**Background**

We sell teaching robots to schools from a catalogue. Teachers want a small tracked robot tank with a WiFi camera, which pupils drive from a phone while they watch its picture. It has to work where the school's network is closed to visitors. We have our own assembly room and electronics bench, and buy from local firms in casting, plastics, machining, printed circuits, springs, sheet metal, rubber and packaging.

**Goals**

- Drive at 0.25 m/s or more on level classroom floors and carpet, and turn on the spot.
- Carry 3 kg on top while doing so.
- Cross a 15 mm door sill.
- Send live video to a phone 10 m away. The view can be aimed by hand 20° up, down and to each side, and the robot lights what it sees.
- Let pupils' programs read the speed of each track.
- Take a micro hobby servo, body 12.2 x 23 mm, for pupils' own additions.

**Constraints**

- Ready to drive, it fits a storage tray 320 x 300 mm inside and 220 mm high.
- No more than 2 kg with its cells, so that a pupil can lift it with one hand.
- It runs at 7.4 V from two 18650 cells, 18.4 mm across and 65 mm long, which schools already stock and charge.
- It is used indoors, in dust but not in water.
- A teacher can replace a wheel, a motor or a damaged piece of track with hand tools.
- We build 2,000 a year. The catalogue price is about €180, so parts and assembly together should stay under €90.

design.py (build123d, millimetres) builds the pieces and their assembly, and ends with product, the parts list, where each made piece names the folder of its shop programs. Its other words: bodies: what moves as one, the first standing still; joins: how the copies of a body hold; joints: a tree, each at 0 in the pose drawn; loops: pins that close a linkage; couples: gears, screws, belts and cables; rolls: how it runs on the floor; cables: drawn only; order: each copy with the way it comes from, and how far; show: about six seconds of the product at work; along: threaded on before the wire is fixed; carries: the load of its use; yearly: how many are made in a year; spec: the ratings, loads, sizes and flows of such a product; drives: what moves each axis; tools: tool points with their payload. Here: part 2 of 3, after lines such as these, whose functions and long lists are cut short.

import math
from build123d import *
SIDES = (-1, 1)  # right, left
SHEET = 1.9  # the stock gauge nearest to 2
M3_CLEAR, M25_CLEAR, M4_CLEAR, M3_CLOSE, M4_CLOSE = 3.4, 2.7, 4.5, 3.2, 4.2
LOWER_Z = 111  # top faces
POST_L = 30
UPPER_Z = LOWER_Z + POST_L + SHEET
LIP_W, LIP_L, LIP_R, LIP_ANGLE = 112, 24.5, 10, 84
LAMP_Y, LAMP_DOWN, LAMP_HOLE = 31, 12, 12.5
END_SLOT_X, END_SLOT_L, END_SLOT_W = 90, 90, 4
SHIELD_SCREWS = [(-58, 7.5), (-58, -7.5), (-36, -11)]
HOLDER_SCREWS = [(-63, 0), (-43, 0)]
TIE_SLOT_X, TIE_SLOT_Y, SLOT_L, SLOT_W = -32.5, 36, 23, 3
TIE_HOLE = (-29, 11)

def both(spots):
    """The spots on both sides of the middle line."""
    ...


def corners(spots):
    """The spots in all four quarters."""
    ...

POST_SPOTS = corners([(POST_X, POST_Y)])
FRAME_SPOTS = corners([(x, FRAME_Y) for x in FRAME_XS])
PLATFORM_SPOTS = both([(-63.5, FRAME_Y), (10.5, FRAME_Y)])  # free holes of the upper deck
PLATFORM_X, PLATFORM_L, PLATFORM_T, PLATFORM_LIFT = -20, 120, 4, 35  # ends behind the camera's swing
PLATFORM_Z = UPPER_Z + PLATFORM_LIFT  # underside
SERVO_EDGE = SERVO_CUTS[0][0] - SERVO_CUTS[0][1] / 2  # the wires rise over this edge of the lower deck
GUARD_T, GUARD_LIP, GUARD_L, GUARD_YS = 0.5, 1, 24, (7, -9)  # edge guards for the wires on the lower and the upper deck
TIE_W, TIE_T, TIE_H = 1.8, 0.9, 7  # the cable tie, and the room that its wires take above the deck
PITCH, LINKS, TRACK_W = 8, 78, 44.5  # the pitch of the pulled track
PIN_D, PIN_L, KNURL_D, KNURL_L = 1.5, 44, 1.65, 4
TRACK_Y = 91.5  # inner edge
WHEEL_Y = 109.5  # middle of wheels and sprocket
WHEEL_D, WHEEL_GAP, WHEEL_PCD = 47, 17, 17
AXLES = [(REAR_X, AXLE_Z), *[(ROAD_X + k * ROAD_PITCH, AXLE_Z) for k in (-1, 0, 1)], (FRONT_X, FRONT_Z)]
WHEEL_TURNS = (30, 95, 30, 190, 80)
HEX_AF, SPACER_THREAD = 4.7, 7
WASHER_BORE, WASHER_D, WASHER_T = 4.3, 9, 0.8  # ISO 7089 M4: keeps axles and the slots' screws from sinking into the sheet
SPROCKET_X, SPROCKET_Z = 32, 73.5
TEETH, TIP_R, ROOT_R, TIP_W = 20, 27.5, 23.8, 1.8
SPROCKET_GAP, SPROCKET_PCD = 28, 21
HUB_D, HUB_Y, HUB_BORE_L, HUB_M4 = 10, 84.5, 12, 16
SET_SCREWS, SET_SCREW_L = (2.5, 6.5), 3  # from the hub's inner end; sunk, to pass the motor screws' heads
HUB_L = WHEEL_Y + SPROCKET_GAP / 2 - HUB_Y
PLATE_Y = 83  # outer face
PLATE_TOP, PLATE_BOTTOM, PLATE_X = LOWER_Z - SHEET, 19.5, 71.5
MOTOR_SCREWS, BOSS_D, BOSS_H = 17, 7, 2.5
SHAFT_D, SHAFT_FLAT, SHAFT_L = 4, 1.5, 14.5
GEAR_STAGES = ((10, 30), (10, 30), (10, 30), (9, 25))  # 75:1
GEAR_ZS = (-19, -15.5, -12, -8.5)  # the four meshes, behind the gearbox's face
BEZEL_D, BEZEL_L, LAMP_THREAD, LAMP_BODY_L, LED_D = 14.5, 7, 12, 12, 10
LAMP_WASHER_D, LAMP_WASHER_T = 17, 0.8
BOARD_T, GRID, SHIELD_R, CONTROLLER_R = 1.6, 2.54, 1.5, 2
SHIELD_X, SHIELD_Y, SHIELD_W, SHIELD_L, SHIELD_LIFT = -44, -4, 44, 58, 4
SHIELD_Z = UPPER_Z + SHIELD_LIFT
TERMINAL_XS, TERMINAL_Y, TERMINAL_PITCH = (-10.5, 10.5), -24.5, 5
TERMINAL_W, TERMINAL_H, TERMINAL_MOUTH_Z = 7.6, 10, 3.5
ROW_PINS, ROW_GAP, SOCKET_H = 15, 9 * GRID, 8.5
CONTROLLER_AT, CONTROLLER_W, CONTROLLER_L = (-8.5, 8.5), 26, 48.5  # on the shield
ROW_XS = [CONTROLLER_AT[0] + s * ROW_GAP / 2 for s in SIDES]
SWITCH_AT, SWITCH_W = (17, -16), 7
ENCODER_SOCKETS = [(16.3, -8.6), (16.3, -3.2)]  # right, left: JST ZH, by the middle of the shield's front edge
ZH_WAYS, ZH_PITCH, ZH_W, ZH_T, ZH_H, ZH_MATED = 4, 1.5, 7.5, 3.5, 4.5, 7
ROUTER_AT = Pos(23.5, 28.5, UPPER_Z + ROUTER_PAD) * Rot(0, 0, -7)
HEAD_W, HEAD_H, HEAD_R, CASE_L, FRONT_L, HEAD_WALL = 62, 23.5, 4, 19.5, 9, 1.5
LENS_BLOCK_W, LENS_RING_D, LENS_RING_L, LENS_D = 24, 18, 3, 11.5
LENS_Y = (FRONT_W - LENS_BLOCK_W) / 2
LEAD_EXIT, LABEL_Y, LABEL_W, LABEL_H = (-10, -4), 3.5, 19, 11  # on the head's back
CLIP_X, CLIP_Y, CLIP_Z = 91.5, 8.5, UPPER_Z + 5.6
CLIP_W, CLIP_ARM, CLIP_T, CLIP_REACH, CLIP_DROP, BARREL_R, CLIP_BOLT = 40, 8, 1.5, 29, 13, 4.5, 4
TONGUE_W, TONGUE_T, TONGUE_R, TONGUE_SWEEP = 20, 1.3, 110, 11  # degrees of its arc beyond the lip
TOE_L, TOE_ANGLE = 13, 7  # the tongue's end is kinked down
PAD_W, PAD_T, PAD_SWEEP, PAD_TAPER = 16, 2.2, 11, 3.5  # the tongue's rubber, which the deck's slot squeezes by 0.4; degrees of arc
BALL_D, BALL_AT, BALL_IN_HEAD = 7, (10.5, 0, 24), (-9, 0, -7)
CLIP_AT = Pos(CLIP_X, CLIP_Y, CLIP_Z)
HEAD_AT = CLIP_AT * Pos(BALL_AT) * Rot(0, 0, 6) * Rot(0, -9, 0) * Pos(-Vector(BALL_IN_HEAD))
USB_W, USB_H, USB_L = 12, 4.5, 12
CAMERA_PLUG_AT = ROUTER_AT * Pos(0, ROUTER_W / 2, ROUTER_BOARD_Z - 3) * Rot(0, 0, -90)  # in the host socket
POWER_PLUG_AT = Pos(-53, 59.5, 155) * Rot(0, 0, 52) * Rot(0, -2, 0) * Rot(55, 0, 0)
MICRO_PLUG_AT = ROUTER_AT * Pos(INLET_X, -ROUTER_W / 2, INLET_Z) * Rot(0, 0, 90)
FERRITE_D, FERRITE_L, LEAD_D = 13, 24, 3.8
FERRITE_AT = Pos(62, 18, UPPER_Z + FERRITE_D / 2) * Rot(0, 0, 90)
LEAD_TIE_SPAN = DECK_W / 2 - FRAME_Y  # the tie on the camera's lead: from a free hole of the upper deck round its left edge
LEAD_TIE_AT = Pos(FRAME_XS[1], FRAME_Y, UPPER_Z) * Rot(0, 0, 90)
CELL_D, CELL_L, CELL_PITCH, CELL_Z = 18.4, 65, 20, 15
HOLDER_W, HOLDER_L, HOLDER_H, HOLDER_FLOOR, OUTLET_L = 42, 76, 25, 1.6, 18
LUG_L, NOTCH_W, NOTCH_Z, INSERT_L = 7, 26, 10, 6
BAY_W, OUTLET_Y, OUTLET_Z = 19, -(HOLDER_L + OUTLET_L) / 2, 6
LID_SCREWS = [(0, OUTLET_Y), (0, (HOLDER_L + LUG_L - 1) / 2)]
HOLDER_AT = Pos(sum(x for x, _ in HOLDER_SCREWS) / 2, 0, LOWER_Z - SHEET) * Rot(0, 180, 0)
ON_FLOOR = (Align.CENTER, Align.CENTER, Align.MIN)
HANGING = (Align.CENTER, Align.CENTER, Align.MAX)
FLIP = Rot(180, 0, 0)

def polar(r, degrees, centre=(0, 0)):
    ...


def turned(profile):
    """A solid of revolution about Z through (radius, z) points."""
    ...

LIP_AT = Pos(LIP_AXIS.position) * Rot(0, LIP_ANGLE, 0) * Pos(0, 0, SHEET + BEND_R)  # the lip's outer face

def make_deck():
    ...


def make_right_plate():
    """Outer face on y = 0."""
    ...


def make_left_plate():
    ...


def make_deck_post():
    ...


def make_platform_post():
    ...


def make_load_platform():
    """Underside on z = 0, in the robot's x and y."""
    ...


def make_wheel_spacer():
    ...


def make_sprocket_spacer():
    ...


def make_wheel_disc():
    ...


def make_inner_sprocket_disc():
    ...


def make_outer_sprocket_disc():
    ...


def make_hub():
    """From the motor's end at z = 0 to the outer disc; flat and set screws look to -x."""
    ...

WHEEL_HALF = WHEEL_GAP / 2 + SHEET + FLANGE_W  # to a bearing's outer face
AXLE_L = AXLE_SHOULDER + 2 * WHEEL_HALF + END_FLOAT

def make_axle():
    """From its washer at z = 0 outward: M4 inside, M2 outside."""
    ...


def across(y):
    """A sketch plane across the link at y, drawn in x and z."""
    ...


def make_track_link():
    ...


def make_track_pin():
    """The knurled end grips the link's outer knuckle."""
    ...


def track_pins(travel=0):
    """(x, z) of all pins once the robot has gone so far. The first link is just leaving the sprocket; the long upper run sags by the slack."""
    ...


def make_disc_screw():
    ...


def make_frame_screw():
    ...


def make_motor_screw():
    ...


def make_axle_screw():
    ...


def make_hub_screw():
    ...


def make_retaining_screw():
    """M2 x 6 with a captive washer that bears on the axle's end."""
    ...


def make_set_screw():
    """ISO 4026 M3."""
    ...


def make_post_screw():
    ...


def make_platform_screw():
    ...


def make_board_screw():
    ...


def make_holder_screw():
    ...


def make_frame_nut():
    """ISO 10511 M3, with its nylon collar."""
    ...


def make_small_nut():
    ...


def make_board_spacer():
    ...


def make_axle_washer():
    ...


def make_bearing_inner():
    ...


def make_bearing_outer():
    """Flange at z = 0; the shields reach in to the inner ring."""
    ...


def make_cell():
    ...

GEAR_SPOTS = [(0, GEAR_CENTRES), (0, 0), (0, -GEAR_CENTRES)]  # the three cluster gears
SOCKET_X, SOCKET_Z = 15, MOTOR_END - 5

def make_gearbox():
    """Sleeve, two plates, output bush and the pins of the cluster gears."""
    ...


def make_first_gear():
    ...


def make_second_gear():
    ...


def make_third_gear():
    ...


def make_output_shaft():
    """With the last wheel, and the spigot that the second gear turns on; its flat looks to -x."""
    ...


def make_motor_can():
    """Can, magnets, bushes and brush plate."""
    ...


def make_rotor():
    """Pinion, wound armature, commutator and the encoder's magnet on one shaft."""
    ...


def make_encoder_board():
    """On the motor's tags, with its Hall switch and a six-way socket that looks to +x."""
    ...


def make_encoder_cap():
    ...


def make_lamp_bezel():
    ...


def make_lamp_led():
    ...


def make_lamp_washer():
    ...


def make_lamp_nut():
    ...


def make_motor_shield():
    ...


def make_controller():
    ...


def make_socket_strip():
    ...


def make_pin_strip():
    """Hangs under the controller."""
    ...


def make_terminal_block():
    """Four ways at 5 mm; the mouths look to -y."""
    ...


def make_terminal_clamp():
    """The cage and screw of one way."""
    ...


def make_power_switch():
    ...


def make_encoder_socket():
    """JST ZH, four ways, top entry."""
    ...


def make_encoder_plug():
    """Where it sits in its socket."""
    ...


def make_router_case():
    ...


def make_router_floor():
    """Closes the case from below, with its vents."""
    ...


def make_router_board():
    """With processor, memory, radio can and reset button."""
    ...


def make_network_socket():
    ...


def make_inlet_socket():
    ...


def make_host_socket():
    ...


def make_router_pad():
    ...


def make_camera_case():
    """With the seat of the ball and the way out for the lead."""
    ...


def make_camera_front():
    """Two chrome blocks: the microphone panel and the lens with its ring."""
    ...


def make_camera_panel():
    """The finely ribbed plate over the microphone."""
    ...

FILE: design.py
def make_camera_lens():
    """Holder, barrel and front glass, standing on the board over the sensor."""
    with BuildPart() as lens:
        with Locations(Pos(-1.5, LENS_Y, 0) * Rot(0, 90, 0)):
            Box(13, 13, 4, align=ON_FLOOR)
            add(turned([(0, 4), (LENS_D / 2, 4), (LENS_D / 2, FRONT_L + 3), (3, FRONT_L + 3.6), (0, FRONT_L + 3.8)]))
            Box(8, 8, 3, align=ON_FLOOR, mode=Mode.SUBTRACT)
    return lens.part


def make_camera_board():
    """With the CMOS sensor, the USB controller and the microphone."""
    with BuildPart() as board:
        with BuildSketch(Plane.YZ.offset(-1.5)):
            RectangleRounded(HEAD_W - 2 * HEAD_WALL, HEAD_H - 2 * HEAD_WALL, HEAD_R - HEAD_WALL)
        extrude(amount=-1)
        with Locations(Pos(-1.5, 0, 0) * Rot(0, 90, 0)):
            with Locations((0, LENS_Y), (0, -3)):
                Box(6, 6, 1, align=ON_FLOOR)
            with Locations((0, -20)):
                Cylinder(3, 3, align=ON_FLOOR)
    return board.part


# The clip: its hinge on the y axis
STALK_W = 8


def barrel(y0, y1):
    """A length of the hinge's barrel."""
    with BuildPart() as knuckle:
        with BuildSketch(across(y0)):
            Circle(BARREL_R)
        extrude(amount=y0 - y1)
    return knuckle.part


def make_clip_frame():
    """Lies on the deck, and hooks down in front."""
    z, x, t, inner = UPPER_Z - CLIP_Z, CLIP_REACH, CLIP_T, CLIP_W / 2 - CLIP_ARM
    with BuildPart() as frame:
        with BuildSketch(Plane.XZ) as profile:
            Polygon((0, z), (x - t, z), (x - t, z - CLIP_DROP), (x, z - CLIP_DROP), (x, z + t), (0, z + t), align=None)
            fillet(profile.vertices().sort_by_distance((x, z + t, 0))[0], 2 + t)
            fillet(profile.vertices().sort_by_distance((x - t, z, 0))[0], 2)
            Circle(BARREL_R)
        extrude(amount=CLIP_W / 2, both=True)
        with Locations((0, 0, z - 4)):
            Box(4 * x, 2 * inner, 4 * BARREL_R, align=ON_FLOOR, mode=Mode.SUBTRACT)
        Cylinder(CLIP_BOLT / 2, CLIP_W, rotation=(90, 0, 0), mode=Mode.SUBTRACT)
        for s in SIDES:
            with BuildSketch(across(s * CLIP_W / 2)):
                RegularPolygon(3.25, 6, major_radius=False)
            extrude(amount=2.5, both=True, mode=Mode.SUBTRACT)
    return frame.part


def make_clip_bolt():
    with BuildPart() as bolt:
        Cylinder(CLIP_BOLT / 2, CLIP_W - 1, rotation=(90, 0, 0))
        for s in SIDES:
            with BuildSketch(across(s * (CLIP_W / 2 - 1.5))):
                RegularPolygon(3.2, 6, major_radius=False)
            extrude(amount=1, both=True)
    return bolt.part


def tongue_arc():
    """The tongue bears on the slot's rear edge and under the lip's edge: the centre of its arc, and the angles of those two edges."""
    lip = (Pos(0, 0, UPPER_Z) * LIP_AT * Pos(LIP_L, 0, -SHEET)).position
    a, b = (END_SLOT_X - END_SLOT_W / 2 - CLIP_X, UPPER_Z - CLIP_Z), (lip.X - CLIP_X, lip.Z - CLIP_Z)
    back, span = TONGUE_R + TONGUE_T, math.dist(a, b)
    way = math.degrees(math.atan2(b[1] - a[1], b[0] - a[0]) + math.acos((span**2 + back**2 - TONGUE_R**2) / (2 * span * back)))
    centre = polar(back, way, a)
    return centre, way + 180, math.degrees(math.atan2(b[1] - centre[1], b[0] - centre[0]))


def make_clip_tongue():
    centre, slot, edge = tongue_arc()
    inner, root = CLIP_W / 2 - CLIP_ARM, slot - 2
    knuckles, kink = barrel(-inner, inner), edge + TONGUE_SWEEP
    heel = [polar(r, kink, centre) for r in (TONGUE_R, TONGUE_R + TONGUE_T)]
    with BuildPart() as tongue:
        with BuildSketch(Plane.XZ):
            with Locations(centre):
                Circle(TONGUE_R + TONGUE_T)
                Circle(TONGUE_R, mode=Mode.SUBTRACT)
            Polygon(centre, polar(2 * TONGUE_R, root, centre), polar(2 * TONGUE_R, kink, centre), align=None, mode=Mode.INTERSECT)
            Polygon(*heel, *[polar(TOE_L, kink + 90 - TOE_ANGLE, spot) for spot in heel[::-1]], align=None)
        extrude(amount=TONGUE_W / 2, both=True)
        fillet(tongue.edges().filter_by(lambda e: abs(e.length - TONGUE_T) < 0.01).group_by(Axis.X)[-1], 2)
        add(knuckles)
        Cylinder(BARREL_R + 0.2, STALK_W, rotation=(90, 0, 0), mode=Mode.SUBTRACT)
        Cylinder(CLIP_BOLT / 2, CLIP_W, rotation=(90, 0, 0), mode=Mode.SUBTRACT)
        with Locations((0, (inner + STALK_W / 2) / 2, BARREL_R)):  # the socket of the hinge's set screw
            Cylinder(0.8, 1.5, align=HANGING, mode=Mode.SUBTRACT)
    return tongue.part


def make_clip_pad():
    """Rubber on the tongue's gripping face: it fills the deck's slot, and its lower end tapers to lead in."""
    centre, slot, _ = tongue_arc()
    top = slot + 0.4
    full, tip = top + PAD_SWEEP, top + PAD_SWEEP + PAD_TAPER
    with BuildPart() as pad:
        with BuildSketch(Plane.XZ):
            with BuildLine():
                back = CenterArc(centre, TONGUE_R, top, tip - top)
                face = CenterArc(centre, TONGUE_R - PAD_T, top, full - top)
                Line(back @ 0, face @ 0)
                Polyline(face @ 1, polar(TONGUE_R - 0.5, tip, centre), back @ 1)
            make_face()
        extrude(amount=PAD_W / 2, both=True)
    return pad.part


def make_clip_stalk():
    knuckle, ball = barrel(-STALK_W / 2, STALK_W / 2), Vector(BALL_AT)
    elbow = Vector(ball.X + 1.2, 0, ball.Z - 10)
    with BuildPart() as stalk:
        add(knuckle)
        with Locations(Plane((0, 0, 0), z_dir=elbow)):
            Cone(3.4, 2.6, elbow.length, align=ON_FLOOR)
        with Locations(elbow):
            Sphere(2.9)
        with Locations(Plane(elbow, z_dir=ball - elbow)):
            Cylinder(1.7, (ball - elbow).length, align=ON_FLOOR)
        with Locations(ball):
            Sphere(BALL_D / 2 - 0.02)
        Cylinder(CLIP_BOLT / 2 + 0.02, CLIP_W, rotation=(90, 0, 0), mode=Mode.SUBTRACT)
    return stalk.part


# ---------------------------------------------------------------- plugs: the shell points along +x from x = 0

USB_GRIP_L, MICRO_GRIP_L = 33, 26


def plug_grip(width, high, length):
    """A moulded grip with its sunk fields, waist and ribbed tail."""
    tail = 0.72 * length
    with BuildPart() as grip:
        with BuildSketch():
            Polygon(*[(x, s * w) for s in SIDES for x, w in [(0, width / 2), (-0.5 * length, width / 2), (-0.6 * length, 0.35 * width), (-tail, 0.35 * width)][::s]], align=None)
        extrude(amount=high / 2, both=True)
        fillet(grip.edges().filter_by(Axis.Z, reverse=True).filter_by(Axis.Y, reverse=True), 1.2)
        with BuildSketch(*[Plane.XY.offset(s * high / 2) for s in SIDES]):
            with Locations((-0.25 * length, 0)):
                RectangleRounded(0.4 * length, width - 5, 1)
        extrude(amount=0.2, both=True, mode=Mode.SUBTRACT)
        with Locations(Pos(-tail, 0, 0) * Rot(0, -90, 0)):
            Cylinder(LEAD_D / 2 + 0.5, length - tail, align=ON_FLOOR)
            for k in range(3):
                with Locations((0, 0, (k + 0.35) * (length - tail) / 3)):
                    Cylinder(high / 2 - 0.25 * k, 1.5, align=ON_FLOOR)
    return grip.part


def make_camera_plug():
    return plug_grip(15.5, 7.5, USB_GRIP_L)


def make_power_plug():
    return plug_grip(15.5, 7.5, USB_GRIP_L)


def make_micro_plug():
    grip = plug_grip(10.5, 7, MICRO_GRIP_L)
    with BuildPart() as plug:
        add(grip)
        Box(5.4, 6.9, 1.85, align=(Align.MIN, Align.CENTER, Align.CENTER))  # micro USB shell
    return plug.part


def make_usb_shell():
    start = (Align.MIN, Align.CENTER, Align.CENTER)
    with BuildPart() as shell:
        Box(USB_L, USB_W, USB_H, align=start)
        with Locations((3, 0, 0.9)):
            Box(USB_L, USB_W - 0.6, 2.1, align=start, mode=Mode.SUBTRACT)
        with Locations(*both([(6.5, 3)])):
            Box(2, 2.4, USB_H, align=ON_FLOOR, mode=Mode.SUBTRACT)
        with Locations((2, 0, USB_H / 2)):  # the dent that stakes the insulator
            Box(1, 2, 0.6, mode=Mode.SUBTRACT)
    return shell.part


def make_motor_plug():
    """Six ways at 2 mm, with its finger rib."""
    with BuildPart() as plug:
        Box(2, 11.6, 2.62, align=(Align.MIN, Align.CENTER, Align.CENTER))
        Box(4, 13, 4, align=(Align.MAX, Align.CENTER, Align.CENTER))
        with Locations((0, 0, 2)):
            Box(4, 3, 0.6, align=(Align.MAX, Align.CENTER, Align.MIN))
    return plug.part


def make_edge_guard():
    """A length of channel on the servo opening's edge, which lies on x = 0."""
    with BuildPart() as guard:
        with BuildSketch(Plane.XZ):
            Polygon((GUARD_T, GUARD_T), (-3, GUARD_T), (-3, 0), (0, 0), (0, -SHEET), (-3, -SHEET), (-3, -SHEET - GUARD_T), (GUARD_T, -SHEET - GUARD_T), align=None)
        extrude(amount=GUARD_L / 2, both=True)
    return guard.part


def make_slot_grommet():
    """Lines the slot in front of the terminals."""
    with BuildPart() as grommet:
        with BuildSketch(Plane.XY, Plane.XY.offset(-SHEET - GUARD_T)):
            SlotOverall(SLOT_L + 2 * GUARD_LIP, SLOT_W + 2 * GUARD_LIP)
        extrude(amount=GUARD_T)
        with BuildSketch():
            SlotOverall(SLOT_L, SLOT_W)
        extrude(amount=-SHEET)
        with BuildSketch():
            SlotOverall(SLOT_L - 2 * GUARD_T, SLOT_W - 2 * GUARD_T)
        extrude(amount=2 * SHEET, both=True, mode=Mode.SUBTRACT)
    return grommet.part


def tie_loop(span, high):
    """Through a hole at x = 0, over what it holds, and down again at x = span."""
    with BuildPart() as tie:
        with BuildSketch(Plane.XZ) as loop:
            Polygon((-TIE_T / 2, -SHEET - TIE_T), (span + TIE_T, -SHEET - TIE_T), (span + TIE_T, high + TIE_T), (-TIE_T / 2, high + TIE_T), align=None)
            fillet(loop.vertices(), TIE_T)
            Polygon((TIE_T / 2, -SHEET), (span, -SHEET), (span, high), (TIE_T / 2, high), align=None, mode=Mode.SUBTRACT)
        extrude(amount=TIE_W / 2, both=True)
        with Locations((span / 2, 0, high)):
            Box(3.6, 2 * TIE_W, 3, align=ON_FLOOR)
    return tie.part


def make_cable_tie():
    """Round the wires and the servo opening's edge."""
    return tie_loop(SERVO_EDGE - TIE_HOLE[0], TIE_H)


def make_lead_tie():
    """Round the camera's lead and the upper deck's left edge."""
    return tie_loop(LEAD_TIE_SPAN, LEAD_D)


def make_ferrite():
    with BuildPart() as core:
        Cylinder(FERRITE_D / 2, FERRITE_L, rotation=(0, 90, 0))
        fillet(core.edges().filter_by(GeomType.CIRCLE), 2)
        Cylinder(LEAD_D / 2 + 1.5, FERRITE_L + 6, rotation=(0, 90, 0))
        Cylinder(LEAD_D / 2 + 0.1, FERRITE_L + 6, rotation=(0, 90, 0), mode=Mode.SUBTRACT)
    return core.part


def holder_face():
    with BuildSketch() as plan:
        with Locations((0, (LUG_L - OUTLET_L) / 2)):
            RectangleRounded(HOLDER_W, OUTLET_L + HOLDER_L + LUG_L, 2)
    return plan.sketch


def make_battery_holder():
    """Two bays with their contacts, and at one end the protection board, whose outlet, inlet and switch look to the open rear."""
    plan = holder_face()
    with BuildPart() as holder:
        extrude(plan, amount=HOLDER_H, dir=(0, 0, 1))
        with Locations((HOLDER_W / 2, OUTLET_Y, OUTLET_Z)):
            Box(18, USB_W + 0.5, USB_H + 0.6, mode=Mode.SUBTRACT)  # USB-A outlet
            with Locations((0, 0, 8)):
                Box(13, 8.4, 2.6, mode=Mode.SUBTRACT)  # USB-C inlet, for charging
            with Locations((0, 0, 14)):
                Box(2, 8, 3.4, mode=Mode.SUBTRACT)  # slide switch
                with Locations((0, 2, 0)):
                    Box(3, 3, 3)
        with Locations(*[(*spot, HOLDER_H) for spot in LID_SCREWS]):  # brass inserts
            Cylinder(1.25, INSERT_L, align=HANGING, mode=Mode.SUBTRACT)
        with Locations((0, 0, HOLDER_FLOOR)), GridLocations(CELL_PITCH, 0, 2, 1):
            Box(BAY_W, HOLDER_L - 4, HOLDER_H, align=ON_FLOOR, mode=Mode.SUBTRACT)
        with GridLocations(0, 40, 1, 2):  # cradles
            Box(HOLDER_W, 2, CELL_Z - CELL_D / 2, align=ON_FLOOR)
        with Locations((0, 0, CELL_Z)), GridLocations(CELL_PITCH, (CELL_L + HOLDER_L - 4) / 2, 2, 2):  # sprung contacts
            Cylinder(3, (HOLDER_L - 4 - CELL_L) / 2, rotation=(90, 0, 0))
        with Locations(*corners([((CELL_PITCH + BAY_W) / 2, 22)])):  # the walls' lips, which snap over the cells
            with Locations((0, 0, CELL_Z + 5)):
                Cylinder(1.1, 8, rotation=(90, 0, 0))
        with Locations((0, 0, NOTCH_Z)):  # finger notch
            Box(HOLDER_W, NOTCH_W, HOLDER_H, align=ON_FLOOR, mode=Mode.SUBTRACT)
        with GridLocations(CELL_PITCH, 0, 2, 1):
            Cylinder(M25_CLEAR / 2, 2 * HOLDER_FLOOR, mode=Mode.SUBTRACT)
    return holder.part


def make_battery_lid():
    """Shuts the cells in; its two flaps close the finger notch."""
    plan, wall = holder_face(), (HOLDER_W - CELL_PITCH - BAY_W) / 2
    with BuildPart() as lid:
        extrude(plan, amount=HOLDER_FLOOR, dir=(0, 0, 1))
        with GridLocations(HOLDER_W - wall, 0, 2, 1):
            Box(wall, NOTCH_W - 0.4, HOLDER_H - NOTCH_Z - 0.2, align=HANGING)
        with Locations(*LID_SCREWS):
            Cylinder(M25_CLEAR / 2, HOLDER_FLOOR, align=ON_FLOOR, mode=Mode.SUBTRACT)
    return lid.part


# ---------------------------------------------------------------- places

def outward(side, x, y, z, turn=0):
    """On that side, with z pointing outward; turn is counted from +X toward +Z."""
    return Plane((x, side * y, z), x_dir=(1, 0, 0), z_dir=(0, side, 0)).location * Rot(0, 0, -side * turn)


def pin_number(side, k):
    """Which of the pins link k grips. The right track runs the other way round, so that one link serves both."""
    return (k if side > 0 else 1 - k) % LINKS


def link_place(side, k):
    (x0, z0), (x1, z1) = (PINS[pin_number(side, j)] for j in (k, k + 1))
    way = Vector(x1 - x0, 0, z1 - z0).normalized()
    return Plane((x0, side * TRACK_Y, z0), x_dir=way, z_dir=way.cross(Vector(0, side, 0))).location


def on_spokes(place, pcd, z):
    return [place * Rot(0, 0, 120 * k) * Pos(pcd / 2, 0, z) for k in range(3)]


def spoke_screws(place, pcd, gap):
    """Three from outside, three from inside."""
    return on_spokes(place, pcd, gap / 2 + SHEET) + on_spokes(place * FLIP, pcd, gap / 2 + SHEET)


PINS = track_pins()
SPROCKET_TURN = math.degrees(math.atan2(PINS[1][1] - SPROCKET_Z, PINS[1][0] - SPROCKET_X)) - 7.5 * 360 / TEETH  # that pin lies in a gap
WHEELS = [outward(s, x, WHEEL_Y, z, turn) for s in SIDES for (x, z), turn in zip(AXLES, WHEEL_TURNS)]
AXLE_SEATS = [outward(s, x, PLATE_Y, z) for s in SIDES for x, z in AXLES]
AXLE_ROOTS = [place * Pos(0, 0, WASHER_T) for place in AXLE_SEATS]
IN_SLOT = [n % len(AXLES) == 0 for n in range(len(AXLE_SEATS))]  # the rear idlers' screws have a washer too
BEARINGS = [place * way * Pos(0, 0, -WHEEL_HALF) for place in WHEELS for way in (Rot(), FLIP)]
SPROCKETS = [outward(s, SPROCKET_X, WHEEL_Y, SPROCKET_Z, SPROCKET_TURN) for s in SIDES]
HUBS = [outward(s, SPROCKET_X, HUB_Y, SPROCKET_Z, SPROCKET_TURN) for s in SIDES]
MOTORS = [outward(s, SPROCKET_X, PLATE_Y - SHEET, SPROCKET_Z) for s in SIDES]
SHAFTS = [outward(s, SPROCKET_X, PLATE_Y - SHEET, SPROCKET_Z, SPROCKET_TURN) for s in SIDES]
LINK_PLACES = [link_place(s, k) for s in SIDES for k in range(LINKS)]
LAMPS = [Pos(0, 0, LOWER_Z) * LIP_AT * Pos(LAMP_DOWN, s * LAMP_Y, 0) for s in SIDES]
SHIELD_AT = Pos(SHIELD_X, SHIELD_Y, SHIELD_Z)
ON_SHIELD = SHIELD_AT * Pos(0, 0, BOARD_T)
TERMINALS = [(x + (k - 1.5) * TERMINAL_PITCH, TERMINAL_Y) for x in TERMINAL_XS for k in range(4)]

if __name__ == "__main__":
    deck, post, post_screw, frame_screw, frame_nut = make_deck(), make_deck_post(), make_post_screw(), make_frame_screw(), make_frame_nut()
    wheel_disc, wheel_spacer, disc_screw, axle = make_wheel_disc(), make_wheel_spacer(), make_disc_screw(), make_axle()
    bearing_inner, bearing_outer, axle_screw, retaining_screw = make_bearing_inner(), make_bearing_outer(), make_axle_screw(), make_retaining_screw()
    axle_washer, edge_guard, encoder_socket, encoder_plug = make_axle_washer(), make_edge_guard(), make_encoder_socket(), make_encoder_plug()
    inner_disc, outer_disc, sprocket_spacer = make_inner_sprocket_disc(), make_outer_sprocket_disc(), make_sprocket_spacer()
    hub, hub_screw, set_screw, motor_screw = make_hub(), make_hub_screw(), make_set_screw(), make_motor_screw()
    gearbox, can, rotor, shaft, encoder, cap = make_gearbox(), make_motor_can(), make_rotor(), make_output_shaft(), make_encoder_board(), make_encoder_cap()
    gears, motor_plug = (make_first_gear(), make_second_gear(), make_third_gear()), make_motor_plug()
    link, pin = make_track_link(), make_track_pin()
    bezel, led, lamp_washer, lamp_nut = make_lamp_bezel(), make_lamp_led(), make_lamp_washer(), make_lamp_nut()
    board_screw, board_spacer, small_nut, holder_screw, cell = make_board_screw(), make_board_spacer(), make_small_nut(), make_holder_screw(), make_cell()
    platform_post, platform_screw = make_platform_post(), make_platform_screw()
    terminal, clamp, socket_strip, pin_strip, usb_shell = make_terminal_block(), make_terminal_clamp(), make_socket_strip(), make_pin_strip(), make_usb_shell()
    assembly = Compound(children=[
        *[Pos(0, 0, z) * deck for z in (LOWER_Z, UPPER_Z)],  # Deck
        Pos(0, -PLATE_Y, 0) * make_right_plate(),  # Right side plate-1
        Pos(0, PLATE_Y, 0) * make_left_plate(),  # Left side plate-1
        *[Pos(x, y, LOWER_Z) * frame_screw for x, y in FRAME_SPOTS],  # Frame screw
        *[Pos(x, y, PLATE_TOP - SHEET) * FLIP * frame_nut for x, y in FRAME_SPOTS],  # Frame nut
        *[Pos(x, y, LOWER_Z) * post for x, y in POST_SPOTS],  # Deck post
        *[Pos(x, y, LOWER_Z - SHEET) * FLIP * post_screw for x, y in POST_SPOTS],  # Post screw
        *[Pos(x, y, UPPER_Z) * post_screw for x, y in POST_SPOTS],  # Post screw
        *[Pos(x, y, UPPER_Z - SHEET) * FLIP * post_screw for x, y in PLATFORM_SPOTS],  # Post screw
        *[Pos(x, y, UPPER_Z) * platform_post for x, y in PLATFORM_SPOTS],  # Platform post
        Pos(0, 0, PLATFORM_Z) * make_load_platform(),  # Load platform-1
        *[Pos(x, y, PLATFORM_Z + PLATFORM_T) * platform_screw for x, y in PLATFORM_SPOTS],  # Platform screw
        *[place * way * Pos(0, 0, WHEEL_GAP / 2) * wheel_disc for place in WHEELS for way in (FLIP, Rot())],  # Wheel disc
        *[spoke * wheel_spacer for place in WHEELS for spoke in on_spokes(place, WHEEL_PCD, -WHEEL_GAP / 2)],  # Wheel spacer
        *[spoke * disc_screw for place in WHEELS for spoke in spoke_screws(place, WHEEL_PCD, WHEEL_GAP)],  # Disc screw
        *[place * bearing_outer for place in BEARINGS],  # Bearing outer ring
        *[place * bearing_inner for place in BEARINGS],  # Bearing inner ring
        *[place * axle for place in AXLE_ROOTS],  # Axle
        *[place * axle_washer for place in AXLE_SEATS],  # Axle washer
        *[place * Pos(0, 0, -SHEET - WASHER_T) * axle_washer for place, slot in zip(AXLE_SEATS, IN_SLOT) if slot],  # Axle washer
        *[place * Pos(0, 0, -SHEET - WASHER_T * slot) * FLIP * axle_screw for place, slot in zip(AXLE_SEATS, IN_SLOT)],  # Axle screw
        *[place * Pos(0, 0, AXLE_L) * retaining_screw for place in AXLE_ROOTS],  # Retaining screw
        *[place * Pos(0, 0, -SPROCKET_GAP / 2 - SHEET) * inner_disc for place in SPROCKETS],  # Inner sprocket disc
        *[place * Pos(0, 0, SPROCKET_GAP / 2) * outer_disc for place in SPROCKETS],  # Outer sprocket disc
        *[spoke * sprocket_spacer for place in SPROCKETS for spoke in on_spokes(place, SPROCKET_PCD, -SPROCKET_GAP / 2)],  # Sprocket spacer
        *[spoke * disc_screw for place in SPROCKETS for spoke in spoke_screws(place, SPROCKET_PCD, SPROCKET_GAP)],  # Disc screw
        *[place * hub for place in HUBS],  # Hub
        *[place * Pos(0, 0, HUB_L + SHEET) * hub_screw for place in HUBS],  # Hub screw
        *[place * Pos(-SHAFT_FLAT - SET_SCREW_L, 0, z) * Rot(0, -90, 0) * set_screw for place in HUBS for z in SET_SCREWS],  # Set screw
        *[place * gearbox for place in MOTORS],  # Gearbox
        *[place * shaft for place in SHAFTS],  # Output shaft
        *[place * Pos(GEAR_SPOTS[0]) * gears[0] for place in MOTORS],  # First gear
        *[place * Pos(GEAR_SPOTS[1]) * gears[1] for place in MOTORS],  # Second gear
        *[place * Pos(GEAR_SPOTS[2]) * gears[2] for place in MOTORS],  # Third gear
        *[place * can for place in MOTORS],  # Motor can
        *[place * rotor for place in MOTORS],  # Rotor
        *[place * encoder for place in MOTORS],  # Encoder board
        *[place * cap for place in MOTORS],  # Encoder cap
        *[place * Pos(SOCKET_X, 0, SOCKET_Z) * Rot(0, 180, 0) * motor_plug for place in MOTORS],  # Motor plug
        *[place * Pos(s * MOTOR_SCREWS / 2, 0, SHEET) * motor_screw for place in MOTORS for s in SIDES],  # Motor screw
        *[place * link for place in LINK_PLACES],  # Track link
        *[place * Pos(0, TRACK_W - PIN_L, 0) * Rot(-90, 0, 0) * pin for place in LINK_PLACES],  # Track pin
        *[place * bezel for place in LAMPS],  # Lamp bezel
        *[place * led for place in LAMPS],  # Lamp LED
        *[place * lamp_washer for place in LAMPS],  # Lamp washer
        *[place * Pos(0, 0, -SHEET) * FLIP * Rot(0, 0, 30) * lamp_nut for place in LAMPS],  # Lamp nut
        SHIELD_AT * make_motor_shield(),  # Motor shield-1
        *[ON_SHIELD * Pos(x, TERMINAL_Y) * terminal for x in TERMINAL_XS],  # Terminal block
        *[ON_SHIELD * Pos(spot) * clamp for spot in TERMINALS],  # Terminal clamp
        ON_SHIELD * Pos(SWITCH_AT) * make_power_switch(),  # Power switch-1
        *[ON_SHIELD * Pos(spot) * encoder_socket for spot in ENCODER_SOCKETS],  # Encoder socket
        *[ON_SHIELD * Pos(spot) * encoder_plug for spot in ENCODER_SOCKETS],  # Encoder plug
        *[ON_SHIELD * Pos(x, CONTROLLER_AT[1]) * socket_strip for x in ROW_XS],  # Socket strip
        *[ON_SHIELD * Pos(x, CONTROLLER_AT[1], SOCKET_H + GRID) * pin_strip for x in ROW_XS],  # Pin strip
        ON_SHIELD * Pos(*CONTROLLER_AT, SOCKET_H + GRID) * make_controller(),  # Controller-1
        *[Pos(x, y, UPPER_Z) * board_spacer for x, y in SHIELD_SCREWS],  # Board spacer
        *[Pos(x, y, SHIELD_Z + BOARD_T) * board_screw for x, y in SHIELD_SCREWS],  # Board screw
        *[Pos(x, y, UPPER_Z - SHEET) * FLIP * small_nut for x, y in SHIELD_SCREWS],  # Small nut
        HOLDER_AT * make_battery_holder(),  # Battery holder-1
        *[HOLDER_AT * Pos(s * CELL_PITCH / 2, s * CELL_L / 2, CELL_Z) * Rot(s * 90, 0, 0) * cell for s in SIDES],  # Cell
        *[Pos(x, y, LOWER_Z - SHEET - HOLDER_FLOOR) * FLIP * holder_screw for x, y in HOLDER_SCREWS],  # Holder screw
        *[Pos(x, y, LOWER_Z) * small_nut for x, y in HOLDER_SCREWS],  # Small nut
        HOLDER_AT * Pos(0, 0, HOLDER_H) * make_battery_lid(),  # Battery lid-1
        *[HOLDER_AT * Pos(*spot, HOLDER_H + HOLDER_FLOOR) * holder_screw for spot in LID_SCREWS],  # Holder screw
        *[Pos(SERVO_EDGE, y, z) * edge_guard for y, z in zip(GUARD_YS, (LOWER_Z, UPPER_Z))],  # Edge guard
        Pos(TIE_HOLE[0], -TIE_HOLE[1], LOWER_Z) * make_cable_tie(),  # Cable tie-1
        LEAD_TIE_AT * make_lead_tie(),  # Lead tie-1
        Pos(TIE_SLOT_X, -TIE_SLOT_Y, UPPER_Z) * make_slot_grommet(),  # Slot grommet-1
        ROUTER_AT * make_router_pad(),  # Router pad-1
        ROUTER_AT * make_router_case(),  # Router case-1
        ROUTER_AT * make_router_floor(),  # Router floor-1
        ROUTER_AT * make_router_board(),  # Router board-1
        ROUTER_AT * make_network_socket(),  # Network socket-1
        ROUTER_AT * make_inlet_socket(),  # Inlet socket-1
        ROUTER_AT * make_host_socket(),  # Host socket-1
        CLIP_AT * make_clip_frame(),  # Clip frame-1
        CLIP_AT * make_clip_tongue(),  # Clip tongue-1
        CLIP_AT * make_clip_pad(),  # Clip pad-1
        CLIP_AT * make_clip_bolt(),  # Clip bolt-1
        CLIP_AT * make_clip_stalk(),  # Clip stalk-1
        HEAD_AT * make_camera_case(),  # Camera case-1
        HEAD_AT * make_camera_front(),  # Camera front-1
        HEAD_AT * make_camera_panel(),  # Camera panel-1
        HEAD_AT * make_camera_lens(),  # Camera lens-1
        HEAD_AT * make_camera_board(),  # Camera board-1
        FERRITE_AT * make_ferrite(),  # Ferrite core-1
        CAMERA_PLUG_AT * make_camera_plug(),  # Camera plug-1
        POWER_PLUG_AT * make_power_plug(),  # Power plug-1
        MICRO_PLUG_AT * make_micro_plug(),  # Micro plug-1
        *[place * usb_shell for place in (CAMERA_PLUG_AT, POWER_PLUG_AT)],  # USB shell
    ])

# ---------------------------------------------------------------- product

GOLD, STEEL, BLACK = "#d9a62e anodised aluminium", "stainless steel", "black plastic"
GEARMOTOR = "DC gear motor 25GA-370, 9 V 150 rpm 0.29 N m, 75:1 spur gearbox with Hall encoder"
BEARING = "flanged ball bearing MF84ZZ 4x8x3"
LAMP = "panel LED lamp M12, white, 6 to 12 V 20 mA"
ROUTER = "pocket WiFi router 5 V 1 A with USB host"
CAMERA = "USB camera 720p 5 V with clip, friction hinge and ball head"
TERMINAL = "screw terminal block 4-way 5 mm 10 A"
PAYLOAD_KG = 3
SIDE_NAMES = ("right", "left")
WHEEL_NAMES = [f"{side} {wheel}" for side in SIDE_NAMES for wheel in ("rear idler", "road wheel 1", "road wheel 2", "road wheel 3", "front idler")]
GEAR_TRAIN = ("Rotor", "First gear", "Second gear", "Third gear", "Output shaft")


def copies(piece, count, batch=0):
    """The names of one batch of so many copies."""
    return [f"{piece}-{batch * count + k + 1}" for k in range(count)]


def ones(*pieces, number=1):
    return [f"{piece}-{number}" for piece in pieces]


def at(place, x=0, y=0, z=0):
    return [round(v, 3) for v in (place * Pos(x, y, z)).position]


def made(folder, material, finish, **more):
    return {"folder": folder, "material": material, "finish": finish, **more}


def bought(name, material, finish, grams, **more):
    return {"bought": name, "material": material, "finish": finish, "grams": grams, **more}


def thread(d, pitch, start, end, male=False):
    return {"male": male, "d": d, "pitch": pitch, "from": start, "to": end}


def pillar(length, grams):
    ends = [thread(3, 0.5, [0, 0, z], [0, 0, z + SPACER_THREAD]) for z in (0, length - SPACER_THREAD)]
    return bought(f"brass hexagon spacer M3 x {length}, tapped at both ends", "brass", "brass", grams, threads=ends)


def put(names, way, travel):
    return {"put": names, "from": list(way), "travel": travel}


def bends(pins):
    """Degrees by which the track bends at each pin."""
    ways = [math.atan2(b[1] - a[1], b[0] - a[0]) for a, b in zip(pins, pins[1:] + pins[:1])]
    return [math.degrees((b - a + math.pi) % math.tau - math.pi) for a, b in zip(ways[-1:] + ways, ways)]


RUN, STEP = 9 * PITCH, 2
BENDS = [bends(track_pins(travel)) for travel in range(0, PITCH, STEP)]
LINK_SWING = (-8, 28)  # degrees outward and inward between two links
CLOSING_PIN = 8  # in the free upper run
UP, DOWN = (0, 0, 1), (0, 0, -1)
GUARD_PATH = [[5, 0, 0], [0, 0, 10]]
CLIP_PIECES = ones("Clip frame", "Clip tongue", "Clip pad", "Clip bolt")
HEAD_PIECES = ones("Camera case", "Camera front", "Camera panel", "Camera lens", "Camera board")
ROUTER_PIECES = ones("Router case", "Router floor", "Router board", "Network socket", "Inlet socket", "Host socket")

bodies = {"chassis": ["Deck-1"], "camera stalk": ["Clip stalk-1"], "camera head": HEAD_PIECES}
joints, couples, joins, loops = [], [], [], []
# Every screw without a lock nut is set with medium thread locker, but for the battery box's four and the load platform's four
# The two that hold the box and the platform's four take a cyanoacrylate locker made for plastics; the two in its lid, which the user opens, go in dry
order = [{"put": ["Deck-1"]}, put(ones("Right side plate", "Left side plate"), DOWN, 30),
         put(copies("Frame screw", 8), UP, 20), put(copies("Frame nut", 8), DOWN, 15),
         put(copies("Deck post", 4), UP, 10), put(copies("Post screw", 4), DOWN, 10),
         put(["Battery holder-1"], DOWN, 30), put(copies("Holder screw", 2), DOWN, 30), put(["Small nut-4", "Small nut-5"], UP, 10),
         {"put": ["Edge guard-1"], "path": GUARD_PATH}]
LAMP_WAY = Plane(LIP_AT).z_dir
order += [put(copies("Lamp washer", 2), LAMP_WAY, 10), *[put(ones("Lamp bezel", "Lamp LED", number=n), LAMP_WAY, 25) for n in (1, 2)], put(copies("Lamp nut", 2), -LAMP_WAY, 12)]

for n, (s, side) in enumerate(zip(SIDES, SIDE_NAMES)):
    out, back, sprocket = (0, s, 0), (0, -s, 0), f"{side} sprocket"
    train = ones(*GEAR_TRAIN, number=n + 1)
    inner, outer, hub_copy, hub_bolt = ones("Inner sprocket disc", "Outer sprocket disc", "Hub", "Hub screw", number=n + 1)
    spacers, screws, grubs = copies("Sprocket spacer", 3, n), copies("Disc screw", 6, len(WHEELS) + n), copies("Set screw", 2, n)
    bodies[sprocket] = [inner, outer, hub_copy, hub_bolt, train[-1], *spacers, *screws, *grubs]
    joints.append({"name": sprocket, "type": "hinge", "on": "chassis", "moves": sprocket, "at": at(SPROCKETS[n]), "axis": [0, 1, 0]})
    driver = sprocket
    for stage in (3, 2, 1, 0):
        gear, spot = f"{side} {GEAR_TRAIN[stage].lower()}", [(0, 0), *GEAR_SPOTS][stage]
        bodies[gear] = [train[stage]]
        joints.append({"name": gear, "type": "hinge", "on": "chassis", "moves": gear, "at": at(MOTORS[n], *spot, GEAR_ZS[stage]), "axis": [0, 1, 0]})
        couples.append({"follows": gear, "drive": driver, "ratio": -GEAR_STAGES[stage][1] / GEAR_STAGES[stage][0], "between": train[stage:stage + 2], "unit": True})
        driver = gear
    order += [
        {"put": train + ones("Gearbox", "Motor can", "Encoder board", "Encoder cap", number=n + 1), "path": [[0, -s * 15, 0], [0, 0, -70]]},
        put(copies("Motor screw", 2, n), out, 10), put([f"Motor plug-{n + 1}"], (1, 0, 0), 8),
        {"group": sprocket, "steps": [{"put": [inner]}, put(spacers, out, 10), put(screws[3:], back, 10), put([hub_copy], back, 45),
                                      put([outer], out, 10), put(screws[:3] + [hub_bolt], out, 20)]},
        put([f"@{sprocket}"], out, 30), put(grubs, -Plane(HUBS[n]).x_dir, 8)]

for n, wheel in enumerate(WHEEL_NAMES):
    s = SIDES[n // len(AXLES)]
    out, back = (0, s, 0), (0, -s, 0)
    discs, spacers, screws = copies("Wheel disc", 2, n), copies("Wheel spacer", 3, n), copies("Disc screw", 6, n)
    outers, inners = copies("Bearing outer ring", 2, n), copies("Bearing inner ring", 2, n)
    bodies[wheel] = discs + spacers + screws + outers
    joints.append({"name": wheel, "type": "hinge", "on": "chassis", "moves": wheel, "at": at(WHEELS[n]), "axis": [0, 1, 0]})
    joins += [[race, disc, "press"] for race, disc in zip(outers, discs)]
    # The axle is gripped by its bare shank while its screw is tightened. The outer disc is screwed down last, centred on the axle by its bearing
    if IN_SLOT[n]:
        order.append(put([f"Axle washer-{len(WHEELS) + n // len(AXLES) + 1}"], back, 12))
    order += [
        put([f"Axle screw-{n + 1}"], back, 12), put([f"Axle washer-{n + 1}"], out, 10), put([f"Axle-{n + 1}"], out, 50),
        {"group": f"{wheel} inside", "steps": [{"put": discs[:1]}, put([outers[0], inners[0]], back, 8), put(spacers, out, 10), put(screws[3:], back, 10)]},
        {"group": f"{wheel} outside", "steps": [{"put": discs[1:]}, put([outers[1], inners[1]], out, 8)]},
        put([f"@{wheel} inside"], out, 50), put([f"@{wheel} outside"], out, 30), put(screws[:3], out, 10), put([f"Retaining screw-{n + 1}"], out, 10)]

for n, (s, side) in enumerate(zip(SIDES, SIDE_NAMES)):
    links, pins, places = copies("Track link", LINKS, n), copies("Track pin", LINKS, n), LINK_PLACES[n * LINKS:(n + 1) * LINKS]
    joints.append({"name": f"{side} track", "type": "slide", "on": "chassis", "moves": f"{side} link 1", "at": at(places[0]), "axis": list(Plane(places[0]).x_dir * -s), "range": [0, RUN]})
    couples.append({"follows": f"{side} track", "drive": f"{side} sprocket", "ratio": TEETH * PITCH / 360, "between": [links[0], f"Outer sprocket disc-{n + 1}"]})
    for k, place in enumerate(places):
        bodies[f"{side} link {k + 1}"] = [links[k], pins[k]]
        joins.append([pins[k], links[k], "press"])
        if k:
            joints.append({"name": f"{side} pin {k + 1}", "type": "hinge", "on": f"{side} link {k}", "moves": f"{side} link {k + 1}",
                           "at": at(place, 0, TRACK_W / 2), "axis": [0, -s, 0], "range": [round(limit - BENDS[0][pin_number(s, k)], 1) for limit in LINK_SWING], "limp": True})
    last = pin_number(s, CLOSING_PIN)  # the link that closes the loop is hooked in from inside and swung into line
    order += [put([links[k % LINKS]], -Plane(places[k % LINKS]).z_dir, 12) for k in range(last + 1, last + LINKS)]
    swung = Plane(places[last] * Rot(0, -LINK_SWING[1], 0))
    order.append({"put": [links[last]], "turn": {"at": at(places[last]), "axis": [0, -s, 0], "angle": LINK_SWING[1]},
                  "path": [list(swung.x_dir * 2.2), list(Plane(places[last]).z_dir * 10), [0, s * (TRACK_W + 2), 0]]})
    order.append(put(pins, (0, s, 0), PIN_L + 2))
    loops.append({"between": [f"{side} link {LINKS}", f"{side} link 1"], "at": at(places[0], 0, TRACK_W / 2), "axis": [0, 1, 0]})

TONGUE_CENTRE, AT_SLOT, AT_LIP = tongue_arc()
TOE_WAY = polar(1, AT_SLOT - 90 - TOE_ANGLE)  # the toe goes straight into the slot, then the tongue is swung home
order += [
    {"group": "controller", "steps": [{"put": ["Controller-1"]}, put(copies("Pin strip", 2), DOWN, 10)]},
    {"group": "shield", "steps": [{"put": ["Motor shield-1"]}, put(copies("Socket strip", 2) + copies("Encoder socket", 2) + ["Power switch-1"], UP, 10),
                                  put(copies("Terminal block", 2) + copies("Terminal clamp", 8), UP, 10)]},
    {"group": "upper deck", "steps": [{"put": ["Deck-2"]}, put(["Slot grommet-1"], UP, 10), {"put": ["Edge guard-2"], "path": GUARD_PATH}, put(copies("Board spacer", 3), UP, 10),
                                      put(["@shield"], UP, 10), put(copies("Board screw", 3), UP, 15), put(copies("Small nut", 3), DOWN, 10),
                                      put(copies("Platform post", 4), UP, 10), put(copies("Post screw", 4, 2), DOWN, 10)]},
    {"put": ["Cable tie-1"], "in_place": "tied"},
    put(["@upper deck"], UP, 40), put(copies("Post screw", 4, 1), UP, 10), put(copies("Encoder plug", 2), UP, 10), put(["@controller"], UP, 15),
    put(["Router pad-1"], UP, 10), put(ROUTER_PIECES, UP, 30), put(["Micro plug-1"], -Plane(MICRO_PLUG_AT).x_dir, 10),
    {"put": CLIP_PIECES + ["Clip stalk-1"] + HEAD_PIECES, "turn": {"at": at(CLIP_AT, TONGUE_CENTRE[0], 0, TONGUE_CENTRE[1]), "axis": [0, 1, 0], "angle": (AT_LIP + TONGUE_SWEEP - AT_SLOT) % 360},
     "from": [TOE_WAY[0], 0, TOE_WAY[1]], "travel": 30},
    put(["Ferrite core-1"], UP, 20), put(["Camera plug-1", "USB shell-1"], -Plane(CAMERA_PLUG_AT).x_dir, 15), {"put": ["Lead tie-1"], "in_place": "tied"},
    put(["Power plug-1", "USB shell-2"], UP, 30), put(["Load platform-1"], UP, 30), put(copies("Platform screw", 4), UP, 10),
    put(copies("Cell", 2), DOWN, 30), put(["Battery lid-1"], DOWN, 30), put(copies("Holder screw", 2, 1), DOWN, 15)]
joints += [
    {"name": "camera tilt", "type": "hinge", "on": "chassis", "moves": "camera stalk", "at": at(CLIP_AT), "axis": [0, 1, 0], "range": [-30, 30], "holds_by": ["Clip stalk-1", "Clip tongue-1"]},
    {"name": "camera ball", "type": "ball", "on": "camera stalk", "moves": "camera head", "at": at(CLIP_AT, *BALL_AT), "axis": [0, 0, 1],
     "range": {"tilt": [-12, 12], "lean": [-12, 12], "turn": [-30, 30]}, "holds_by": ["Camera case-1", "Clip stalk-1"]}]
# The legs of these parts are soldered through the boards; they are drawn without them
joins += [[name, "Motor shield-1", "solder"] for name in copies("Terminal block", 2) + copies("Socket strip", 2) + copies("Encoder socket", 2) + ["Power switch-1"]]
joins += [[name, "Controller-1", "solder"] for name in copies("Pin strip", 2)]
# Plugs are held by their sockets' spring contacts and pull out by hand
joins += [[plug, socket, "press"] for plug, socket in (*zip(copies("Pin strip", 2), copies("Socket strip", 2)), *zip(copies("Motor plug", 2), copies("Encoder board", 2)),
                                                       *zip(copies("Encoder plug", 2), copies("Encoder socket", 2)), ("Micro plug-1", "Inlet socket-1"), ("USB shell-1", "Host socket-1"))]
# Tongue and rubber wedge in the deck's slot. The tongue is set against the lip on the clip's friction hinge; it is drawn fixed there
joins.append(["Clip tongue-1", "Deck-2", "clamp"])
joins += [["Router pad-1", "Deck-2", "glue"], ["Router pad-1", "Router floor-1", "glue"], *[[f"Edge guard-{n}", f"Deck-{n}", "glue"] for n in (1, 2)], ["Cable tie-1", "Deck-1", "tie"], ["Lead tie-1", "Deck-2", "tie"],
          *[[f"Lamp LED-{n}", f"Lamp bezel-{n}", "glue"] for n in (1, 2)], *[[name, "Battery holder-1", "snap"] for name in copies("Cell", 2)]]


def driven(travel):
    """All joints of both tracks once the robot has gone so far."""
    whole, part = divmod(travel, PITCH)
    move = {"roll": travel} | {wheel: round(math.degrees(2 * travel / WHEEL_D), 1) for wheel in WHEEL_NAMES}
    for s, side in zip(SIDES, SIDE_NAMES):
        move[f"{side} sprocket"] = 360 * travel / (TEETH * PITCH)
        for k in range(1, LINKS):
            j = pin_number(s, k)
            move[f"{side} pin {k + 1}"] = round(BENDS[part // STEP][(j - whole) % LINKS] - BENDS[0][j], 3)
    return move


def lead(d, finish, *points):
    """A cable on the chassis through the points; a point may bring its direction and its body."""
    spots = [Vector(p[0] if isinstance(p[0], (tuple, list, Vector)) else p) for p in points]
    runs = [(b - a).normalized() for a, b in zip(spots, spots[1:])]
    through = []
    for p, spot, before, after in zip(points, spots, runs[:1] + runs, runs + runs[-1:]):
        way, body = (*p[1:], "chassis")[:2] if isinstance(p[0], (tuple, list, Vector)) else (before + after, "chassis")
        through.append([body, [round(v, 2) for v in spot], [round(v, 3) for v in Vector(way).normalized()]])
    return {"d": d, "finish": finish, "through": through}


def along(place, x, way=1):
    """A point on a plug's or the ferrite's axis, with its direction."""
    return at(place, x), Plane(place).x_dir * way


def under_tie(lane):
    """Up over the lower deck's edge guard and under the cable tie, which takes the hanging wires' pull; the lanes lie in rows of five, one above the other."""
    row, column = divmod(lane, 5)
    tied, up = (SERVO_EDGE - 7.8 + LANE * column, LOWER_Z + 1.5 + LANE * row), (SERVO_EDGE + 3.5 + LANE * row, GUARD_YS[0] + 6 - LANE * column)
    return [((*up, LOWER_Z - 12), UP), ((*up, LOWER_Z), UP), ((SERVO_EDGE - 1, up[1] - 5, tied[1] + 3), (-1, -1, 0)),
            *[((tied[0], y - TIE_HOLE[1], tied[1]), (0, -1, 0)) for y in (3, -3)]]


def to_terminal(k, lane, dx=0):
    """From the cable tie through the upper deck's grommet into terminal k."""
    slot, mouth = TIE_SLOT_X - 9 + 2 * lane, at(ON_SHIELD, TERMINALS[k][0] + dx, TERMINAL_Y - TERMINAL_W / 2, TERMINAL_MOUTH_Z)
    rise = under_tie(lane) + [((slot, -TIE_SLOT_Y, UPPER_Z - 5), UP), ((slot, -TIE_SLOT_Y, UPPER_Z + 1), UP)]
    side = math.copysign(1, mouth[0] - slot)
    bow = [(((slot + mouth[0]) / 2, mouth[1] - 8 - LANE * lane / 2, mouth[2] - 2), (side, 0, 0))]
    return rise + (bow if abs(mouth[0] - slot) > 9 else []) + [((mouth[0], mouth[1] + 1, mouth[2]), (0, 1, 0)), ((mouth[0], mouth[1] + 4, mouth[2]), (0, 1, 0))]


def to_encoder_plug(n, way):
    """From the cable tie past the upper deck's edge guard, and over into that way of plug n."""
    x, y, z = at(ON_SHIELD * Pos(ENCODER_SOCKETS[n]), (way - (ZH_WAYS - 1) / 2) * ZH_PITCH, 0, ZH_MATED)
    rise, lane = SERVO_EDGE + 2, y + 1.2 * (way - (ZH_WAYS - 1) / 2)
    return under_tie(10 + ZH_WAYS * n + way) + [((SERVO_EDGE - 2, lane - 10, LOWER_Z + 15), (1, 1, 3)), ((rise, lane, UPPER_Z - 4), UP), ((rise, lane, z - 1), UP),
                                                (((rise + x) / 2, lane, z + 4.5), (-1, 0, 0)), ((x, y, z), DOWN), ((x, y, z - 2), DOWN)]


def shifted(points, by):
    return [tuple(Vector(p) + Vector(by)) for p in points]


def bundle_loop(k):
    """One turn of the camera's spare lead: out to the front, back through the tie, round at the rear."""
    front, rear, low, high = 36 + (k * 5) % 7, 40 - 2 * k, 2.2 + 3.9 * k, 17 + 2.8 * k
    waist = (5.5, 7.5, 8.5, 7.5, 4.5)[k]
    plan = [(-10, -2.5 - k, (low + high) / 2 + 1), (1, -min(waist, 3.5 + 2 * k), low + 2), (front - 13, -13, low), (front, 0, low), (front - 13, 13, low + 1), (0, waist, low + 3),
            (13 - rear, 15, high - 4), (-rear, 2, high), (13 - rear, -10.5, high)]
    return [at(BUNDLE_AT, *p) for p in plan]


BUNDLE_AT = Pos(68, -46, UPPER_Z) * Rot(0, 0, -30)
LANE = 1.6  # from wire to wire
WIRES = ("black", "red", "green", "white", "yellow", "orange")  # two for the motor, four for its encoder

def under_motor(start, level, y):
    """A motor's wire, drawn stiff and up to 60 longer than the 150 that the bench cuts: round in front of its plug and back under the motor on its own level, into line with its place at the cable tie."""
    x, side, z = start
    low = 38 + LANE * level
    return [(x + (z - low) / 2, side, (z + low) / 2), ((x, side, low), (-1, 0, 0)), ((8, y, low), (-1, 0, 0))]


LAMP_LOOPS = ([(74, -28, 88), (62, -38, 66), (48, -50, 50), (12, -56, 56)], [(76, 30, 90), (92, 24, 70), (113, 12, 59), (104, -8, 45), (79, -35, 50), (47, -60, 52), (12, -50, 60)])
# Rails: 7.4 V, 8 A at most, from the two cells goes through the box's protection and slide switch, which turns the whole robot off, and on 0.5 mm2 leads to the shield.
# There a 10 A fuse, a transistor against wrong polarity and the transistor that the power switch works give VM; that switch stops both drives.
# VM: bridges A and B (each a driver with four 17 A transistors, limited to 4.1 A) to the right and left motor (1.2 A, 3.7 A stalled) on the red and black wires, each through a 1.5 A resettable fuse.
# The bridges are enabled by D1 and D2, which are pulled low; D3 and D4 give the direction.
# VM through a 0.75 A resettable fuse: both lamps (40 mA), and through a diode VIN of the controller, whose USB therefore feeds neither motors nor lamps.
# The controller's regulator, 3.3 V, 0.3 A: the radio and, on the four thin wires of each motor, the Hall encoders, which come back to D5, D6, D7 and D0.
# 5 V, 2 A from the box's USB outlet is for the router (blue lead), whose host socket is for the camera (black lead). The cells are charged in the box.
# The camera's plug stays in the router; the router's USB-A plug lies parked and is pushed into the box before a run. Router and controller talk by WiFi. The ferrite core is moulded on its lead, which holds it.
cables = []
for n, s in enumerate(SIDES):
    for k, colour in enumerate(WIRES):
        socket, level = MOTORS[n] * Pos(0, s * (k - 2.5) * 1.9, SOCKET_Z), (2 * n + k if k < 2 else 4 * n + k + 2)
        end = to_terminal(2 * n + k, 2 * n + k) if k < 2 else to_encoder_plug(n, k - 2)
        run = under_motor(at(socket, SOCKET_X + 9), level, end[0][0][1])
        cables.append(lead(1.4 if k < 2 else 1, f"{colour} plastic", along(socket, SOCKET_X + 3), along(socket, SOCKET_X + 9), *run, *end))
    for k, colour in enumerate(("red", "black")):
        back = LAMPS[n] * Pos(0, (k - 0.5) * 2.5, -LAMP_BODY_L) * Rot(0, 90, 0)
        slack = shifted(LAMP_LOOPS[n], (0, 2 * k, -3 * k)) if k == 0 or s < 0 else [(72, 24, 94), (58, -6, 98), (40, -30, 98), (14, -44, 92)]
        cables.append(lead(1, f"{colour} plastic", along(back, 0), along(back, 6), *slack, *to_terminal(6 + k, 6 + 2 * k + n, s * 0.6)))
for k, colour in enumerate(("red", "black")):
    tag = at(HOLDER_AT, -HOLDER_W / 2, OUTLET_Y + 3 * k, OUTLET_Z)
    cables.append(lead(1.8, f"{colour} plastic", (tag, (1, 0, 0)), (-20 - 2 * k, -36, 96), (-17 - 2 * k, -8, 88), *to_terminal(4 + k, 4 + k)))
cables += [
    lead(LEAD_D, "#2a2b2d rubber", *[(at(HEAD_AT, x - CASE_L, *LEAD_EXIT), -Plane(HEAD_AT).x_dir, "camera head") for x in (HEAD_WALL, -2)],
         (72, -11, 169), (69, -30, 166), (84, -50, 165), (99, -62, 165), (90, -76, 165), *[p for k in range(4, -1, -1) for p in bundle_loop(k)][5:-2],
         along(FERRITE_AT, -FERRITE_L / 2 - 3), along(FERRITE_AT, FERRITE_L / 2 + 3), (74, 66, 147), (at(LEAD_TIE_AT, LEAD_TIE_SPAN / 2, 0, LEAD_D / 2), Plane(LEAD_TIE_AT).y_dir),
         (50, 86, 150), (42, 104, 156), along(CAMERA_PLUG_AT, -USB_GRIP_L)),
    lead(1.2, "dark grey plastic", *[at(BUNDLE_AT, 0.1 * k, *polar(11.5, 45 * k - 135, (0, 12.3))) for k in range(11)]),  # twist tie
    lead(4.2, "#4f86cf plastic", along(MICRO_PLUG_AT, -MICRO_GRIP_L, -1), (-10, -47, 151), (-30, -63, 146), (-52, -64, 145.2), (-76, -61, 145.2), (-97, -48, 145.2),
         (-105, -20, 145.2), (-97, 6, 147), along(POWER_PLUG_AT, -USB_GRIP_L))]

product = {
    "name": "T300 WiFi camera tank",
    "yearly": 2000,
    "pieces": {
        "Deck": made("deck", "aluminium 5052-H32", GOLD),
        "Right side plate": made("right_plate", "aluminium 5052-H32", GOLD),
        "Left side plate": made("left_plate", "aluminium 5052-H32", GOLD),
        "Wheel disc": made("wheel_disc", "aluminium 5052-H32", GOLD),
        "Inner sprocket disc": made("inner_sprocket_disc", "aluminium 5052-H32", GOLD),
        "Outer sprocket disc": made("outer_sprocket_disc", "aluminium 5052-H32", GOLD),
        "Load platform": made("load_platform", "ABS", BLACK),
        "Deck post": pillar(POST_L, 3.9),
        "Platform post": pillar(PLATFORM_LIFT, 4.7),
        "Wheel spacer": pillar(WHEEL_GAP, 1.8),
        "Sprocket spacer": pillar(SPROCKET_GAP, 3.5),
        "Axle": made("axle", "stainless steel 303", STEEL),
        "Hub": made("hub", "aluminium 6061-T6", "aluminium"),
        "Track link": made("track_link", "PA6", "#26282b plastic"),
        "Track pin": made("track_pin", "stainless steel 304", STEEL),
        "Motor shield": made("motor_shield", "FR4", BLACK),
        "Controller": made("controller", "FR4", BLACK),
        **{name: {"bought": size, "finish": STEEL} for name, size in {
            "Disc screw": "ISO4762 M3x8", "Frame screw": "ISO4762 M3x14", "Motor screw": "ISO4762 M3x6", "Axle screw": "ISO4762 M4x8",
            "Hub screw": "ISO4762 M4x16", "Set screw": "ISO4026 M3x3", "Post screw": "ISO7045 M3x6", "Board screw": "ISO7045 M2.5x10",
            "Holder screw": "ISO7045 M2.5x6", "Platform screw": "ISO7045 M3x8", "Frame nut": "ISO10511 M3", "Small nut": "ISO4032 M2.5", "Axle washer": "ISO7089 M4"}.items()},
        "Retaining screw": bought("socket cap screw M2x6 with captive washer", "stainless steel 304", STEEL, 0.35, threads=[thread(2, 0.4, [0, 0, 0], [0, 0, -5.7], male=True)]),
        "Board spacer": bought("nylon spacer 2.7 x 5 x 4", "PA6", BLACK, 0.05),
        "Bearing outer ring": bought(BEARING, "bearing steel 100Cr6", STEEL, 0.45),
        "Bearing inner ring": bought(BEARING, "bearing steel 100Cr6", STEEL, 0.2),
        "Gearbox": bought(GEARMOTOR, "steel", "zinc steel", 30, threads=[thread(3, 0.5, [s * MOTOR_SCREWS / 2, 0, 0], [s * MOTOR_SCREWS / 2, 0, -5]) for s in SIDES]),
        "Output shaft": bought(GEARMOTOR, "steel", STEEL, 3.5),
        "First gear": bought(GEARMOTOR, "brass", "brass", 1.5),
        "Second gear": bought(GEARMOTOR, "brass", "brass", 1.3),
        "Third gear": bought(GEARMOTOR, "brass", "brass", 1.5),
        "Motor can": bought(GEARMOTOR, "steel", "zinc steel", 35),
        "Rotor": bought(GEARMOTOR, "copper", "copper", 22),
        "Encoder board": bought(GEARMOTOR, "FR4", "white plastic", 2.5),
        "Encoder cap": bought(GEARMOTOR, "ABS", BLACK, 1.7),
        "Lamp bezel": bought(LAMP, "brass", "chrome", 7, threads=[thread(LAMP_THREAD, 0.75, [0, 0, LAMP_WASHER_T], [0, 0, -LAMP_BODY_L], male=True)]),
        "Lamp LED": bought(LAMP, "epoxy", "clear", 1),
        "Lamp washer": bought("nylon washer 12.2 x 17 x 0.8", "PA6", "white plastic", 0.1),
        "Lamp nut": bought("panel nut M12x0.75", "brass", "chrome", 1.2, threads=[thread(LAMP_THREAD, 0.75, [0, 0, 0], [0, 0, 2.5])]),
        "Terminal block": bought(TERMINAL, "PA6", "#1a9fe0 plastic", 1.2),
        "Terminal clamp": bought(TERMINAL, "brass", "nickel", 0.5),
        "Power switch": bought("latching push switch 7 x 7, two poles, 30 V 0.1 A", "PA6", "white plastic", 0.6),
        "Encoder socket": bought("JST ZH socket, four ways, top entry", "PA6", BLACK, 0.15),
